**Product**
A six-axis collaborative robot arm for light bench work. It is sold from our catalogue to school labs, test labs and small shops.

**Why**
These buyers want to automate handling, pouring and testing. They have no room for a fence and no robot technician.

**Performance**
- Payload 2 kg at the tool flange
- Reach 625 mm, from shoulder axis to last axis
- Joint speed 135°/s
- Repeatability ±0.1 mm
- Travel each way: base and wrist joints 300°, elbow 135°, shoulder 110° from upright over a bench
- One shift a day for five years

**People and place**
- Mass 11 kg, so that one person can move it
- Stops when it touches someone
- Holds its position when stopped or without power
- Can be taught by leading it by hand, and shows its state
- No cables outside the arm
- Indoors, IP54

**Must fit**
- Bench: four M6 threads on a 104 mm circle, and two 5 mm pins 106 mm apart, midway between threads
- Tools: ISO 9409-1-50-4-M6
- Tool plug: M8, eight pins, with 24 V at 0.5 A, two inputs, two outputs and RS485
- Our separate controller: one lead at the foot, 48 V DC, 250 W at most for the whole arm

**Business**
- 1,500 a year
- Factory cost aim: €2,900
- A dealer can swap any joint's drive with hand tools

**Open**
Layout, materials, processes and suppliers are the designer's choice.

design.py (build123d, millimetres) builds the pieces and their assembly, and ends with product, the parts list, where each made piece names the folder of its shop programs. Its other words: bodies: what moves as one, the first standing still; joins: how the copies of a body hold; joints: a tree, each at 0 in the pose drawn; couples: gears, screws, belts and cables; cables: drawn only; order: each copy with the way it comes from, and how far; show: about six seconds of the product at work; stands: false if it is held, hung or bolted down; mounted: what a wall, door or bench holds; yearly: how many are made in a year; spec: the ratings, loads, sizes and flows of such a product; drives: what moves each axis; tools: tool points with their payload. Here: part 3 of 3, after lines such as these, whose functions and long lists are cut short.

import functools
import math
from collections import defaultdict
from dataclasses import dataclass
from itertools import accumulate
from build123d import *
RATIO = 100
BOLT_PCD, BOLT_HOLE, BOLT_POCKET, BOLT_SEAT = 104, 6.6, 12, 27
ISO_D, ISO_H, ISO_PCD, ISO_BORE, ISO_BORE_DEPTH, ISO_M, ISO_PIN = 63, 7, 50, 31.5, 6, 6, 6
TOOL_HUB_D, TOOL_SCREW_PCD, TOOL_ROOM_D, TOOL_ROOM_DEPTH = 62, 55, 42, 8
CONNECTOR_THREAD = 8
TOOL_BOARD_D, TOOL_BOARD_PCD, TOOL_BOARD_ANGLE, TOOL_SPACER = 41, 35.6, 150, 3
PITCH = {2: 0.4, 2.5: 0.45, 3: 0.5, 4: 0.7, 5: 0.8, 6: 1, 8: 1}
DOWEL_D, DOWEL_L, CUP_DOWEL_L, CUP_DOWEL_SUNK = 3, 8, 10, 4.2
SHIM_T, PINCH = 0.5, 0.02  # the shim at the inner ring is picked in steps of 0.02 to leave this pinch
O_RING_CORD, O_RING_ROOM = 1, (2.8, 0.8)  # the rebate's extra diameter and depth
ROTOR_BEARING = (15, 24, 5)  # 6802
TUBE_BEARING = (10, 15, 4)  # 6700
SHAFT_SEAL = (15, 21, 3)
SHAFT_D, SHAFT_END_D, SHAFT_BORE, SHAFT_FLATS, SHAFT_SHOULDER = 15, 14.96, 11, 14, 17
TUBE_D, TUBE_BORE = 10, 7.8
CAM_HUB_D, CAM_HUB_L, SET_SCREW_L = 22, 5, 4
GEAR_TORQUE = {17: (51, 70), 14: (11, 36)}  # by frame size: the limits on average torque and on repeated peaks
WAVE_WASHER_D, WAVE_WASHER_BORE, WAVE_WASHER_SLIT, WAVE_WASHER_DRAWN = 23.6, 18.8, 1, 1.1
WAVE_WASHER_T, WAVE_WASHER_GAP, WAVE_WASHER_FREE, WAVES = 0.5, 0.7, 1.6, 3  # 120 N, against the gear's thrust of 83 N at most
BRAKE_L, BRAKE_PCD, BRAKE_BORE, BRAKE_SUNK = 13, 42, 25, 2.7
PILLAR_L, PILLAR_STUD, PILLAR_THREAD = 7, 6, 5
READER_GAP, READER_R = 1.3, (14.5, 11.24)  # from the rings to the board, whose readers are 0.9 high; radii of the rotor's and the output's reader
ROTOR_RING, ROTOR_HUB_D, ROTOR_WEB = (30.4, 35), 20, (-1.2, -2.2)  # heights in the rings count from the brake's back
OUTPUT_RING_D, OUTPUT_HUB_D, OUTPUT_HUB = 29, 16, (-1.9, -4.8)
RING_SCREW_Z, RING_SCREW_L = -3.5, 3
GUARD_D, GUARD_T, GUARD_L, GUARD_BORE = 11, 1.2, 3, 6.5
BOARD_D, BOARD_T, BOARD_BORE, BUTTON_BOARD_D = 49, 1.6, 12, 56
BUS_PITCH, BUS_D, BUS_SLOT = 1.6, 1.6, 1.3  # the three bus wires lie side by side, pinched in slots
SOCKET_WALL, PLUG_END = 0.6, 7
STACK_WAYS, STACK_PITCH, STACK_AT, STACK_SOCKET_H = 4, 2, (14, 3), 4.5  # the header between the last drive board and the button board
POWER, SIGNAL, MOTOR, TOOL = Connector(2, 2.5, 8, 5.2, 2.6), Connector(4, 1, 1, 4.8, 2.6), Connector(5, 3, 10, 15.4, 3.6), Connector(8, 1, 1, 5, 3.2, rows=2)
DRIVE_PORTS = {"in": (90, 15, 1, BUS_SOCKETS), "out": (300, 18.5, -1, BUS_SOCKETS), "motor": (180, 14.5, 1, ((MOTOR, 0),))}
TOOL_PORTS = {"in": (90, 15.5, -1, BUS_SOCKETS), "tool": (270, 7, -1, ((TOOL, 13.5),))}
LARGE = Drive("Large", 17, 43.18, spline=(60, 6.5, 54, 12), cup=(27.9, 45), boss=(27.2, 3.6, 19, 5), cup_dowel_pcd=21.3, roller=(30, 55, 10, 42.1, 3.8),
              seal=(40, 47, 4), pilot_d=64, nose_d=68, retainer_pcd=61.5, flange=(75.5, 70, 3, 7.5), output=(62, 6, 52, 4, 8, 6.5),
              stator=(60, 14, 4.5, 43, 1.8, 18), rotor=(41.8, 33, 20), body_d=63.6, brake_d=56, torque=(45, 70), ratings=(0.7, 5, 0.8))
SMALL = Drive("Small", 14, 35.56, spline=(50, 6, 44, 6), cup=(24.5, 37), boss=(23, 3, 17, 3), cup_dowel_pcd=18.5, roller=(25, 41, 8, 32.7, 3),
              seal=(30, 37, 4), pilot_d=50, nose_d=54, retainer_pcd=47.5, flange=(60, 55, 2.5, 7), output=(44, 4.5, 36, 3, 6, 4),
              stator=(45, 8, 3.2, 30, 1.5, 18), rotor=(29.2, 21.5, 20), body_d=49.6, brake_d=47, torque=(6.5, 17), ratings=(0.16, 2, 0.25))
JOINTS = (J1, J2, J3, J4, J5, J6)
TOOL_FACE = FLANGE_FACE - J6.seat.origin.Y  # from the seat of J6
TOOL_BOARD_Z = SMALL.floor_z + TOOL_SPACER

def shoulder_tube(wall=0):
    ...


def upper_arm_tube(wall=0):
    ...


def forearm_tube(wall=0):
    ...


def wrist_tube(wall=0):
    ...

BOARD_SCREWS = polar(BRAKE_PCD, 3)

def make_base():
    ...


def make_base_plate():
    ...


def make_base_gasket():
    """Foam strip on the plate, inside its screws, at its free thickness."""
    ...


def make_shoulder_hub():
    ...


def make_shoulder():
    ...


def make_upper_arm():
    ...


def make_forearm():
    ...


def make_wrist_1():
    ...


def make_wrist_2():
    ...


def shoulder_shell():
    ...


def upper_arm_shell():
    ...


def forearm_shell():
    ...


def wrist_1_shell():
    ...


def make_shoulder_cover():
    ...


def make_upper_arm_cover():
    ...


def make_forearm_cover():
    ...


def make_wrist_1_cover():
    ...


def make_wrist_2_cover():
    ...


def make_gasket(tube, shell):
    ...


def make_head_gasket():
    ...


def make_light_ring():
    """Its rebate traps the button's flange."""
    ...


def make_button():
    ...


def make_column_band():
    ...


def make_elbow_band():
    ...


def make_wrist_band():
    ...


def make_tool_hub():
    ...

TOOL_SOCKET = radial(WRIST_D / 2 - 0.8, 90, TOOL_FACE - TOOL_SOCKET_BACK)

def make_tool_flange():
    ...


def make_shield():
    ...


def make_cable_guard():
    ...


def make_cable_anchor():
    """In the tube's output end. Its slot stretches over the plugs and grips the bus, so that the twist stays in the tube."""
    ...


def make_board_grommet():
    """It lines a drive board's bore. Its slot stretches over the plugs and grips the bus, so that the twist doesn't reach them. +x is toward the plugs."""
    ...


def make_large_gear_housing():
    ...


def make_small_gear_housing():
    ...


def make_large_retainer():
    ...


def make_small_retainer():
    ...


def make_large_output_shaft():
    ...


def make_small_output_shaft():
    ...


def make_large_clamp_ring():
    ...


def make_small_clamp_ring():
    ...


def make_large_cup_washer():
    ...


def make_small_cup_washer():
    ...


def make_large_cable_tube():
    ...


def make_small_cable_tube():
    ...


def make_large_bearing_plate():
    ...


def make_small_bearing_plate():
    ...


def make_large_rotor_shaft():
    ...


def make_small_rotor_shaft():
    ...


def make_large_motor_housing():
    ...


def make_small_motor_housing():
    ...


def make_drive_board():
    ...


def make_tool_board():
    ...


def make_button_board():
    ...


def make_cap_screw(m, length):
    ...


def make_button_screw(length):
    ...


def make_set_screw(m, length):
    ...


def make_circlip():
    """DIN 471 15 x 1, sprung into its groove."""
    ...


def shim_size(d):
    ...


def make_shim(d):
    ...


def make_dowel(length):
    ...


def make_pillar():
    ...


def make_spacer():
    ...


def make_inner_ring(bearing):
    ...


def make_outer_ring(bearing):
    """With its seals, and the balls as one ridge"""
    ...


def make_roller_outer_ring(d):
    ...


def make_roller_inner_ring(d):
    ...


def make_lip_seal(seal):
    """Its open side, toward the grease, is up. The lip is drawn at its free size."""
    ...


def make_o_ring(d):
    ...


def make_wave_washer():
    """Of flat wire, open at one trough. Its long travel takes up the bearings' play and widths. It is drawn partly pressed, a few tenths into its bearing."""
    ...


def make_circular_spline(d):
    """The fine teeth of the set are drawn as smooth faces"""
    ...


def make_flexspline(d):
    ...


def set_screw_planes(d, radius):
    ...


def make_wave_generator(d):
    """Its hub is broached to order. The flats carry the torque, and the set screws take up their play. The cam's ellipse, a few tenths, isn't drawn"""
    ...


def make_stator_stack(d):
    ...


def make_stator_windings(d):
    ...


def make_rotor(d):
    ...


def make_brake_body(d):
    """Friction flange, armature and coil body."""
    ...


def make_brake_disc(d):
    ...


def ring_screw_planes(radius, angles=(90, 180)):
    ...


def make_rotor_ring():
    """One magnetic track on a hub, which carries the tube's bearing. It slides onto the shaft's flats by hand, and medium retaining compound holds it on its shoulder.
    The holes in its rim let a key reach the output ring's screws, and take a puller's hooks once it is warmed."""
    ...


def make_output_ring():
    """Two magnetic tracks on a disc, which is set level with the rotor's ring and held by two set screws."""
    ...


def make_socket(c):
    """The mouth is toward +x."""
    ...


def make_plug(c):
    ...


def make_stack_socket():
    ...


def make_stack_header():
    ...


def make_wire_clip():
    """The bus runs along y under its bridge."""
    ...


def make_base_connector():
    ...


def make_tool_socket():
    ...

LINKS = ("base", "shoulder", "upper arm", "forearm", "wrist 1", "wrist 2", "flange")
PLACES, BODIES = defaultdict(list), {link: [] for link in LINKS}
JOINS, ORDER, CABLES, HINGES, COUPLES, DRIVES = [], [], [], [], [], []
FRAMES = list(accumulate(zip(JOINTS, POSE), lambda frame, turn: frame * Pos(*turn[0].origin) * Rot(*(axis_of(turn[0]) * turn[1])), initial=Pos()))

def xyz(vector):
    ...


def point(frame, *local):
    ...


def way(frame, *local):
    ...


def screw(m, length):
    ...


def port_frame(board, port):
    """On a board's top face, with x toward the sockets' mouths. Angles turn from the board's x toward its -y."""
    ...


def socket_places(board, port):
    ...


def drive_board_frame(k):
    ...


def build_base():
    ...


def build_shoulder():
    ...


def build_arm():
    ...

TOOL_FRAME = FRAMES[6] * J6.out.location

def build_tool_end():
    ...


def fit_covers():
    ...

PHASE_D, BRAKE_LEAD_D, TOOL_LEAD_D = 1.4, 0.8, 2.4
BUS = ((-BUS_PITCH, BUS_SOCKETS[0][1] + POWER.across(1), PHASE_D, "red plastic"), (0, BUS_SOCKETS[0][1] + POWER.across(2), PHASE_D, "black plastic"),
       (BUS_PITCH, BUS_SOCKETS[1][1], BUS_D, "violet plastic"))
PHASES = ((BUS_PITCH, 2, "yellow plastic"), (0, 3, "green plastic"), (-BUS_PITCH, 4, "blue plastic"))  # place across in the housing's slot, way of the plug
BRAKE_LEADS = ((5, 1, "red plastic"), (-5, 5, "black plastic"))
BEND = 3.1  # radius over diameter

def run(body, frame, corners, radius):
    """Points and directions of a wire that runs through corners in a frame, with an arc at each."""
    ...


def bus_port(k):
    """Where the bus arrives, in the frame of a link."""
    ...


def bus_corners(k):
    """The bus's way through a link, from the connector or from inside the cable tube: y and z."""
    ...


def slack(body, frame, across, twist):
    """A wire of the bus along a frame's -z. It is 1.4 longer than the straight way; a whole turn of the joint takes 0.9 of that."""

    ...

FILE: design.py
def lay_bus(k):
    """From board to board; the tool board needs no motor rail. The wires twist between grommet and anchor."""
    side, corners = round(way(bus_port(k), 0, 1, 0).X), bus_corners(k)
    spread = len(corners) - (1 if k == 6 else 2)
    for slot, plug, d, finish in BUS[k == 6:]:
        through = []
        if k:
            port, axis, sunk = port_frame(drive_board_frame(k - 1), DRIVE_PORTS["out"]), DRIVE_PORTS["out"][1], BOARD_T + READER_GAP + GUARD_T + GUARD_L
            twist = way(port, 0, 1, 0).get_signed_angle(way(FRAMES[k], side, 0, 0), way(port, 0, 0, 1))
            through = run(LINKS[k - 1], port, [(PLUG_END, plug, POWER.wire_h), (axis, slot, POWER.wire_h), (axis, slot, -sunk)], BEND * BUS_D)
            through += slack(LINKS[k - 1], port * Pos(axis, 0, -sunk), slot, twist)
        onward = [(side * (slot if n < spread else plug), *corner) for n, corner in enumerate(corners)]
        CABLES.append({"d": d, "finish": finish, "through": through + run(LINKS[k], FRAMES[k], onward, BEND * BUS_D)})


def lay_motor_leads(k):
    """Through the housing's slot, past the brake and round the board's edge."""
    d, (angle, radius, *_) = JOINTS[k].drive, DRIVE_PORTS["motor"]
    frame, level, end = FRAMES[k] * JOINTS[k].seat.location * Rot(0, 0, angle), d.board_back - MOTOR.wire_h, radius + PLUG_END
    outside = max(d.brake_d, BOARD_D) / 2 + 1.5
    for slot, pin, finish in PHASES:
        corners = [(d.stator[0] / 2 - 3.8, slot, d.stack_back - d.stator[2]), (outside, slot, d.housing_back + 1), (outside, -MOTOR.across(pin), level), (end, -MOTOR.across(pin), level)]
        CABLES.append({"d": PHASE_D, "finish": finish, "through": run(LINKS[k], frame, corners, BEND * PHASE_D)})
    for across, pin, finish in BRAKE_LEADS:
        root, z = math.sqrt((d.brake_d / 2) ** 2 - across**2), d.brake_back + 4
        corners = [(root, across, z), (root + 2.6, across, z), (root + 2.6, across, level), (end, -MOTOR.across(pin), level)]
        CABLES.append({"d": BRAKE_LEAD_D, "finish": finish, "through": run(LINKS[k], frame, corners, BEND * BRAKE_LEAD_D)})


def lay_tool_lead():
    """From the socket once round the room in the flange, over the board: 90 long, so that the flange can be lifted off."""
    (_, plug), = socket_places(Pos(0, 0, TOOL_BOARD_Z), TOOL_PORTS["tool"])
    start, end, high = TOOL_SOCKET.offset(-CONNECTOR_THREAD).origin, point(plug, PLUG_END, 0, TOOL.wire_h), TOOL_FACE - TOOL_ROOM_DEPTH - TOOL_LEAD_D / 2 - 0.3
    corners = [start, (0, 13, start.Z + 1.5), (-16, 13, high), (-16, -14.5, high), (end.X, -14.5, high), end]
    CABLES.append({"d": TOOL_LEAD_D, "finish": "grey plastic", "through": run("flange", TOOL_FRAME, corners, BEND * TOOL_LEAD_D)})


build_base()
build_shoulder()
build_arm()
build_tool_end()
fit_covers()
for number in range(len(LINKS)):
    lay_bus(number)
for number in range(len(JOINTS)):
    lay_motor_leads(number)
lay_tool_lead()

# ---------------------------------------------------------------- the parts list


def made(name, material, finish, folder=None):
    return {name: {"folder": folder or name.lower().replace(" ", "_"), "material": material, "finish": finish}}


def bought(name, sold_as, material, finish, grams, **more):
    return {name: {"bought": sold_as, "material": material, "finish": finish, "grams": grams, **more}}


def thread(male, m, start, end):
    return {"male": male, "d": m, "pitch": PITCH[m], "from": xyz(start), "to": xyz(end)}


def drive_pieces(d, grams):
    """grams: circular spline, flexspline, wave generator, stack, windings, rotor, bearing's outer and inner ring, brake, output seal, shim."""
    n, (motor_torque, amps, brake_torque), grams = d.name, d.ratings, iter(grams)
    gear = f"strain wave reducer, hollow cup component set {d.gear}, {RATIO} to 1, " + "{} N m on average, {} N m peak".format(*GEAR_TORQUE[d.gear])
    motor = f"frameless torque motor {d.stator[0]} x {d.stator[1]}, bore {d.rotor[1]}, {motor_torque} N m, 48 V, {amps} A"
    roller = "crossed roller bearing {} x {} x {}, split outer ring".format(*d.roller)
    brake = f"spring-applied brake {brake_torque} N m, 48 V 5 W, bore {SHAFT_D} with flats, {d.brake_d} x {BRAKE_L}"
    cam_threads = [thread(False, 3, a.origin, b.origin) for a, b in zip(set_screw_planes(d, CAM_HUB_D / 2), set_screw_planes(d, SHAFT_D / 2))]
    brake_threads = [thread(False, 2.5, (x, -y, d.brake_back), (x, -y, d.brake_back + PILLAR_STUD + 0.5)) for x, y in BOARD_SCREWS]
    return (made(f"{n} gear housing", "aluminium 7075-T6", "aluminium") | made(f"{n} motor housing", "aluminium 6061-T6", "aluminium")
            | made(f"{n} bearing plate", "aluminium 6061-T6", "aluminium") | made(f"{n} rotor shaft", "aluminium 7075-T6", "anodised aluminium")
            | made(f"{n} retainer", "steel C45", "blackened steel") | made(f"{n} output shaft", "aluminium 7075-T6", "anodised aluminium")
            | made(f"{n} clamp ring", "steel C45", "blackened steel") | made(f"{n} cup washer", "steel C45", "blackened steel")
            | made(f"{n} cable tube", "stainless steel 304", "stainless steel")
            | bought(f"{n} circular spline", gear, "cast iron", "grey steel", next(grams))
            | bought(f"{n} flexspline", gear, "alloy steel", "bright steel", next(grams))
            | bought(f"{n} wave generator", gear, "bearing steel", "bright steel", next(grams), threads=cam_threads)
            | bought(f"{n} stator", motor, "laminated silicon steel", "steel", next(grams))
            | bought(f"{n} windings", motor, "copper, potted", "copper", next(grams))
            | bought(f"{n} rotor", motor, "steel ring with neodymium magnets", "nickel", next(grams))
            | bought(f"{n} roller outer ring", roller, "bearing steel", "ground steel", next(grams))
            | bought(f"{n} roller inner ring", roller, "bearing steel", "ground steel", next(grams))
            | bought(f"{n} brake", brake, "mild steel S235", "zinc steel", next(grams), threads=brake_threads)
            | bought(f"{n} brake disc", brake, "steel hub with linings", "black linings", 7)
            | bought(f"{n} output seal", "rotary shaft seal {} x {} x {}, nbr".format(*d.seal), "rubber", "black rubber", next(grams))
            | bought(f"{n} shim", "shim ring {} x {} x {}, steel, in steps of 0.02".format(*shim_size(d), SHIM_T), "spring steel", "bright steel", next(grams))
            | {f"{n} O-ring": {"bought": f"ORING {d.cup[1]}x{O_RING_CORD}"}})


def gasket_piece(name):
    return bought(f"{name} gasket", "self-adhesive foam sealing strip 1.8 x 1.2", "foam", "grey foam", 0.5)


def link_pieces(name):
    return made(name, "aluminium A356", WHITE) | made(f"{name} cover", "ABS", COPPER) | gasket_piece(name)


def connector_pieces(c, grams):
    ways = f"{c.ways} ways at {c.pitch} mm{' in two rows' if c.rows > 1 else ''}, {c.amps} A a way"
    return (bought(f"Socket {c.ways}-way", f"keyed board socket, side entry, surface mount, {ways}", "PA6", "white plastic", grams)
            | bought(f"Plug {c.ways}-way", f"keyed crimp plug, {ways}", "PA6", "white plastic", grams))


WHITE, COPPER, BAND = "#f3f0ea paint", "#c8917a paint", "#e4e0d8 plastic"
# Screws are of class 12.9, and go in with medium thread locker. The retainers' screws bridge a gap, and are tightened crosswise to 0.6 N m only.
# The covers' screws have a dry nylon patch instead, as liquid locker cracks ABS, and are tightened to 0.15 N m.
CAP_SCREWS = ((2, 8), (2.5, 5), (2.5, 8), (2.5, 10), (2.5, 16), (2.5, 25), (3, 8), (3, 16), (3, 25), (4, 12), (5, 16))
M8_STUD = [thread(True, 8, (0, 0, 0), (0, 0, -CONNECTOR_THREAD))]
PILLAR_THREADS = [thread(True, 2.5, (0, 0, 0), (0, 0, -PILLAR_STUD)), thread(False, 2.5, (0, 0, PILLAR_L), (0, 0, PILLAR_L - PILLAR_THREAD))]
RING_THREADS = [thread(False, 2, a.origin, b.origin) for a, b in zip(ring_screw_planes(OUTPUT_HUB_D / 2), ring_screw_planes(TUBE_D / 2))]
PIECES = {
    **made("Base", "aluminium A356", WHITE), **made("Base plate", "steel DC01", "zinc steel"), **made("Shoulder hub", "aluminium 6061-T6", "aluminium"),
    **link_pieces("Shoulder"), **link_pieces("Upper arm"), **link_pieces("Forearm"), **link_pieces("Wrist 1"), **link_pieces("Wrist 2"),
    **made("Tool hub", "aluminium 6061-T6", "aluminium"), **made("Tool flange", "aluminium 6061-T6", "anodised aluminium"),
    **made("Column band", "silicone", BAND), **made("Elbow band", "silicone", BAND), **made("Wrist band", "silicone", BAND),
    **made("Tool band", "silicone", "#3c3833 plastic", "wrist_band"), **made("Cable guard", "silicone", "black rubber"), **made("Board grommet", "silicone", "black rubber"),
    **made("Light ring", "PC", "#f0ddd2 plastic"), **made("Button", "silicone", "#dcbba8 plastic"), **made("Shield", "steel DC01", "zinc steel"),
    **made("Drive board", "FR4", "green"), **made("Tool board", "FR4", "green"), **made("Button board", "FR4", "green"),
    **drive_pieces(LARGE, (75, 30, 45, 122, 58, 70, 71, 49, 175, 4, 1.9)), **drive_pieces(SMALL, (45, 18, 27, 44, 27, 28, 29, 21, 105, 3, 0.7)),
    **made("Cable anchor", "silicone", "black rubber"), **gasket_piece("Base"),
    **{screw(m, length): {"bought": f"ISO4762 M{m}x{length}"} for m, length in CAP_SCREWS},
    **{f"Button screw M3x{length}": {"bought": f"ISO7380 M3x{length}"} for length in (6, 8)},
    **{f"Bearing 6802 {side} ring": {"bought": "BEARING 6802"} for side in ("outer", "inner")},
    "Set screw": {"bought": f"ISO4026 M3x{SET_SCREW_L}"}, "Dowel": {"bought": f"ISO2338 {DOWEL_D}x{DOWEL_L}"},
    "Flexspline dowel": {"bought": f"ISO2338 {DOWEL_D}x{CUP_DOWEL_L}"}, "Ring set screw": {"bought": f"ISO4026 M2x{RING_SCREW_L}"},
    **bought("Circlip", "shaft circlip DIN 471 15 x 1, groove 14.3 x 1.1", "spring steel", "blackened spring steel", 0.7),
    **bought("Bearing 6700 outer ring", "ball bearing 6700-2RS, 10 x 15 x 4", "bearing steel", "bright steel", 1.2),
    **bought("Bearing 6700 inner ring", "ball bearing 6700-2RS, 10 x 15 x 4", "bearing steel", "bright steel", 0.7),
    **bought("Rotor seal", "rotary shaft seal {} x {} x {}, nbr".format(*SHAFT_SEAL), "rubber", "black rubber", 1),
    **bought("Wave washer", f"wave spring washer for bearing 6802, gap type, {WAVE_WASHER_D} x {WAVE_WASHER_BORE} x {WAVE_WASHER_T}, {WAVES} waves, free height {WAVE_WASHER_FREE}, 120 N at 0.9",
             "spring steel", "bright steel", 0.6, flexible=True),
    **bought("Rotor encoder ring", f"axial magnetic encoder ring {ROTOR_RING[1]}, one track of 40 pole pairs at 2.56 mm, on an aluminium hub with flats, bored to order",
             "aluminium", "black magnetic rim", 9),
    **bought("Output encoder ring", f"axial magnetic nonius encoder ring {OUTPUT_RING_D}, 32 and 31 pole pairs at 2.56 mm, bore 10", "stainless steel", "black magnetic rim", 8, threads=RING_THREADS),
    **bought("Pillar", f"male-female hexagon standoff M2.5 x {PILLAR_L} + {PILLAR_STUD}, 5 across flats, brass", "brass", "brass", 1.4, threads=PILLAR_THREADS),
    **connector_pieces(POWER, 0.3), **connector_pieces(SIGNAL, 0.15), **connector_pieces(MOTOR, 0.8), **connector_pieces(TOOL, 0.2),
    **bought("Wire clip", "screw-down clip for a flat cable 5 x 1.6, nylon, M2.5", "PA6", "black plastic", 0.2),
    **bought("Spacer", f"round spacer M2 x {TOOL_SPACER}, bore 2.2, outside 4, nylon", "PA6", "white plastic", 0.03),
    **bought("Stacking socket", f"pin socket 1x{STACK_WAYS}, 2 mm pitch, straight, surface mount", "PA6", "black plastic", 0.2),
    **bought("Stacking header", f"pin header 1x{STACK_WAYS}, 2 mm pitch, long pins", "brass", "black plastic", 0.2),
    **bought("Base connector", "hybrid circular connector, M8 x 1 stud, 2 poles 60 V 8 A and 4 poles 1 A", "brass", "black plastic", 14, threads=M8_STUD),
    **bought("Tool socket", "circular connector M8, 8 pins, panel, front mount, 30 V, 1.5 A", "brass", "nickel", 6, threads=M8_STUD),
}


def copies(name, shape):
    return [place * shape for place in PLACES[name]]


if __name__ == "__main__":
    assembly = Compound(children=[
        *copies("Base", make_base()),  # Base
        *copies("Base plate", make_base_plate()),  # Base plate
        *copies("Base gasket", make_base_gasket()),  # Base gasket
        *copies("Base connector", make_base_connector()),  # Base connector
        *copies("Shoulder hub", make_shoulder_hub()),  # Shoulder hub
        *copies("Shoulder", make_shoulder()),  # Shoulder
        *copies("Shoulder cover", make_shoulder_cover()),  # Shoulder cover
        *copies("Shoulder gasket", make_gasket(shoulder_tube, shoulder_shell())),  # Shoulder gasket
        *copies("Upper arm", make_upper_arm()),  # Upper arm
        *copies("Upper arm cover", make_upper_arm_cover()),  # Upper arm cover
        *copies("Upper arm gasket", make_gasket(upper_arm_tube, upper_arm_shell())),  # Upper arm gasket
        *copies("Forearm", make_forearm()),  # Forearm
        *copies("Forearm cover", make_forearm_cover()),  # Forearm cover
        *copies("Forearm gasket", make_gasket(forearm_tube, forearm_shell())),  # Forearm gasket
        *copies("Wrist 1", make_wrist_1()),  # Wrist 1
        *copies("Wrist 1 cover", make_wrist_1_cover()),  # Wrist 1 cover
        *copies("Wrist 1 gasket", make_gasket(wrist_tube, wrist_1_shell())),  # Wrist 1 gasket
        *copies("Wrist 2", make_wrist_2()),  # Wrist 2
        *copies("Wrist 2 cover", make_wrist_2_cover()),  # Wrist 2 cover
        *copies("Wrist 2 gasket", make_head_gasket()),  # Wrist 2 gasket
        *copies("Light ring", make_light_ring()),  # Light ring
        *copies("Button", make_button()),  # Button
        *copies("Tool hub", make_tool_hub()),  # Tool hub
        *copies("Tool flange", make_tool_flange()),  # Tool flange
        *copies("Tool socket", make_tool_socket()),  # Tool socket
        *copies("Column band", make_column_band()),  # Column band
        *copies("Elbow band", make_elbow_band()),  # Elbow band
        *copies("Wrist band", make_wrist_band()),  # Wrist band
        *copies("Tool band", make_wrist_band()),  # Tool band
        *copies("Large gear housing", make_large_gear_housing()),  # Large gear housing
        *copies("Large retainer", make_large_retainer()),  # Large retainer
        *copies("Large output shaft", make_large_output_shaft()),  # Large output shaft
        *copies("Large cable tube", make_large_cable_tube()),  # Large cable tube
        *copies("Large clamp ring", make_large_clamp_ring()),  # Large clamp ring
        *copies("Large cup washer", make_large_cup_washer()),  # Large cup washer
        *copies("Large bearing plate", make_large_bearing_plate()),  # Large bearing plate
        *copies("Large rotor shaft", make_large_rotor_shaft()),  # Large rotor shaft
        *copies("Large motor housing", make_large_motor_housing()),  # Large motor housing
        *copies("Large roller outer ring", make_roller_outer_ring(LARGE)),  # Large roller outer ring
        *copies("Large roller inner ring", make_roller_inner_ring(LARGE)),  # Large roller inner ring
        *copies("Large circular spline", make_circular_spline(LARGE)),  # Large circular spline
        *copies("Large flexspline", make_flexspline(LARGE)),  # Large flexspline
        *copies("Large wave generator", make_wave_generator(LARGE)),  # Large wave generator
        *copies("Large O-ring", make_o_ring(LARGE)),  # Large O-ring
        *copies("Large stator", make_stator_stack(LARGE)),  # Large stator
        *copies("Large windings", make_stator_windings(LARGE)),  # Large windings
        *copies("Large rotor", make_rotor(LARGE)),  # Large rotor
        *copies("Large brake", make_brake_body(LARGE)),  # Large brake
        *copies("Large brake disc", make_brake_disc(LARGE)),  # Large brake disc
        *copies("Large output seal", make_lip_seal(LARGE.seal)),  # Large output seal
        *copies("Large shim", make_shim(LARGE)),  # Large shim
        *copies("Small gear housing", make_small_gear_housing()),  # Small gear housing
        *copies("Small retainer", make_small_retainer()),  # Small retainer
        *copies("Small output shaft", make_small_output_shaft()),  # Small output shaft
        *copies("Small cable tube", make_small_cable_tube()),  # Small cable tube
        *copies("Small clamp ring", make_small_clamp_ring()),  # Small clamp ring
        *copies("Small cup washer", make_small_cup_washer()),  # Small cup washer
        *copies("Small bearing plate", make_small_bearing_plate()),  # Small bearing plate
        *copies("Small rotor shaft", make_small_rotor_shaft()),  # Small rotor shaft
        *copies("Small motor housing", make_small_motor_housing()),  # Small motor housing
        *copies("Small roller outer ring", make_roller_outer_ring(SMALL)),  # Small roller outer ring
        *copies("Small roller inner ring", make_roller_inner_ring(SMALL)),  # Small roller inner ring
        *copies("Small circular spline", make_circular_spline(SMALL)),  # Small circular spline
        *copies("Small flexspline", make_flexspline(SMALL)),  # Small flexspline
        *copies("Small wave generator", make_wave_generator(SMALL)),  # Small wave generator
        *copies("Small O-ring", make_o_ring(SMALL)),  # Small O-ring
        *copies("Small stator", make_stator_stack(SMALL)),  # Small stator
        *copies("Small windings", make_stator_windings(SMALL)),  # Small windings
        *copies("Small rotor", make_rotor(SMALL)),  # Small rotor
        *copies("Small brake", make_brake_body(SMALL)),  # Small brake
        *copies("Small brake disc", make_brake_disc(SMALL)),  # Small brake disc
        *copies("Small output seal", make_lip_seal(SMALL.seal)),  # Small output seal
        *copies("Small shim", make_shim(SMALL)),  # Small shim
        *copies("Bearing 6802 outer ring", make_outer_ring(ROTOR_BEARING)),  # Bearing 6802 outer ring
        *copies("Bearing 6802 inner ring", make_inner_ring(ROTOR_BEARING)),  # Bearing 6802 inner ring
        *copies("Bearing 6700 outer ring", make_outer_ring(TUBE_BEARING)),  # Bearing 6700 outer ring
        *copies("Bearing 6700 inner ring", make_inner_ring(TUBE_BEARING)),  # Bearing 6700 inner ring
        *copies("Rotor seal", make_lip_seal(SHAFT_SEAL)),  # Rotor seal
        *copies("Wave washer", make_wave_washer()),  # Wave washer
        *copies("Shield", make_shield()),  # Shield
        *copies("Rotor encoder ring", make_rotor_ring()),  # Rotor encoder ring
        *copies("Output encoder ring", make_output_ring()),  # Output encoder ring
        *copies("Cable guard", make_cable_guard()),  # Cable guard
        *copies("Cable anchor", make_cable_anchor()),  # Cable anchor
        *copies("Drive board", make_drive_board()),  # Drive board
        *copies("Tool board", make_tool_board()),  # Tool board
        *copies("Button board", make_button_board()),  # Button board
        *copies("Socket 2-way", make_socket(POWER)),  # Socket 2-way
        *copies("Plug 2-way", make_plug(POWER)),  # Plug 2-way
        *copies("Socket 4-way", make_socket(SIGNAL)),  # Socket 4-way
        *copies("Plug 4-way", make_plug(SIGNAL)),  # Plug 4-way
        *copies("Socket 5-way", make_socket(MOTOR)),  # Socket 5-way
        *copies("Plug 5-way", make_plug(MOTOR)),  # Plug 5-way
        *copies("Socket 8-way", make_socket(TOOL)),  # Socket 8-way
        *copies("Plug 8-way", make_plug(TOOL)),  # Plug 8-way

        *copies("Stacking socket", make_stack_socket()),  # Stacking socket
        *copies("Stacking header", make_stack_header()),  # Stacking header
        *copies("Pillar", make_pillar()),  # Pillar
        *copies("Spacer", make_spacer()),  # Spacer
        *copies("Dowel", make_dowel(DOWEL_L)),  # Dowel
        *copies("Flexspline dowel", make_dowel(CUP_DOWEL_L)),  # Flexspline dowel
        *copies("Board grommet", make_board_grommet()),  # Board grommet
        *copies("Wire clip", make_wire_clip()),  # Wire clip
        *copies("Set screw", make_set_screw(3, SET_SCREW_L)),  # Set screw
        *copies("Ring set screw", make_set_screw(2, RING_SCREW_L)),  # Ring set screw
        *copies("Circlip", make_circlip()),  # Circlip
        *copies("Button screw M3x6", make_button_screw(6)),  # Button screw M3x6
        *copies("Button screw M3x8", make_button_screw(8)),  # Button screw M3x8
        *copies("Screw M2x8", make_cap_screw(2, 8)),  # Screw M2x8
        *copies("Screw M2.5x5", make_cap_screw(2.5, 5)),  # Screw M2.5x5
        *copies("Screw M2.5x8", make_cap_screw(2.5, 8)),  # Screw M2.5x8
        *copies("Screw M2.5x10", make_cap_screw(2.5, 10)),  # Screw M2.5x10
        *copies("Screw M2.5x16", make_cap_screw(2.5, 16)),  # Screw M2.5x16
        *copies("Screw M2.5x25", make_cap_screw(2.5, 25)),  # Screw M2.5x25
        *copies("Screw M3x8", make_cap_screw(3, 8)),  # Screw M3x8
        *copies("Screw M3x16", make_cap_screw(3, 16)),  # Screw M3x16
        *copies("Screw M3x25", make_cap_screw(3, 25)),  # Screw M3x25
        *copies("Screw M4x12", make_cap_screw(4, 12)),  # Screw M4x12
        *copies("Screw M5x16", make_cap_screw(5, 16)),  # Screw M5x16
    ])

product = {
    "name": "Six-axis collaborative arm, 2 kg",
    "yearly": 1500,
    "pieces": PIECES,
    "bodies": BODIES,
    "joins": JOINS,
    "joints": HINGES,
    "couples": COUPLES,
    "drives": DRIVES,
    "tools": [{"on": "Tool flange-1", "at": xyz(point(TOOL_FRAME, 0, 0, TOOL_FACE)), "payload_kg": 2}],
    # Supply rails: three of 48 V from the controller, each fused there, through the base connector and from board to board. No mains enters the arm.
    #   MOTOR, 4 A at most (192 W), which keeps all three within 250 W: the red wire (0.5 mm2, plugs 8 A). It feeds the bridges alone, with 66 uF on each board.
    #     The controller's braking resistor holds it under 54 V; it lies on the arm's side of the stop contactor, and stays connected in a stop.
    #   SAFE, 0.7 A: a core of the violet lead (4 x 0.08 mm2, plugs 1 A). It feeds the brake coils and, on each board, the gate driver's 12 V converter.
    #   LOGIC, 0.5 A: a core of the violet lead. It stays on in a stop: 5 V (readers) and 3.3 V on each drive board, 24 V 0.5 A and 3.3 V on the tool board.
    #   The black wire (0.5 mm2) is the return of all three.
    # Stop button: wired to the controller, where one channel cuts MOTOR and the other SAFE. No motor can feed SAFE, so the gates go off and the
    #   springs close all brakes, whatever the processors do. To free a person, the controller's release key feeds SAFE alone, and a brake is opened.
    # At each joint, on its drive board
    #   Motor (J1 to J3: 5 A, 8 A peak; J4 to J6: 2 A, 3.5 A peak): three half bridges with six gate signals; the yellow, green and blue wires (0.5 mm2, plug 10 A).
    #   Brake (48 V, 0.1 A): a low-side switch, with a diode and a Zener diode for a quick drop; the thin red and black leads to the same plug.
    #   Encoders: a differential Hall reader over each ring. The fine poles' field dies out within 2 mm, so neither reads the other's ring.
    #     The output's is absolute; the rotor's counts, from a phase found by current pulses while the brake is closed. The controller keeps the ranges.
    #   Commands: a CAN transceiver and a crystal; the other two cores of the violet lead. The tool board ends the line.
    # Hand-guiding button and status lamps: on the button board, which the stacking header joins to the drive board of J6.
    # Tool socket (two inputs, two outputs, RS485, 24 V): the tool board; the grey eight-core lead.
    "cables": CABLES,
    "order": ORDER,
    "show": [{"move": {"J1": -45, "J2": 35, "J3": -15, "J4": -20, "J5": -30, "J6": 110}, "seconds": 1.1},
             {"move": {"J1": 20, "J2": 60, "J3": -35, "J4": -45, "J5": 20, "J6": -45}, "seconds": 1.3},
             {"move": {"J1": 70, "J2": 85, "J3": -30, "J4": -80, "J5": 60, "J6": -255}, "seconds": 1.7},
             {"move": {"J1": 0, "J2": 0, "J3": 0, "J4": 0, "J5": 0, "J6": 0}, "seconds": 2.1}],
    "stands": False,
    "mounted": ["Base-1"],
    "spec": {"grams": 11000, "volts": 48, "watts": 250, "ip": 54, "mates": [["Tool flange-1", f"PCD {ISO_PCD}"], ["Base-1", f"PCD {BOLT_PCD}"]],
             "loads": [{"on": "Tool flange-1", "newtons": 20, "way": [0, 0, -1], "at": xyz(point(TOOL_FRAME, 0, 0, TOOL_FACE))}]},
}
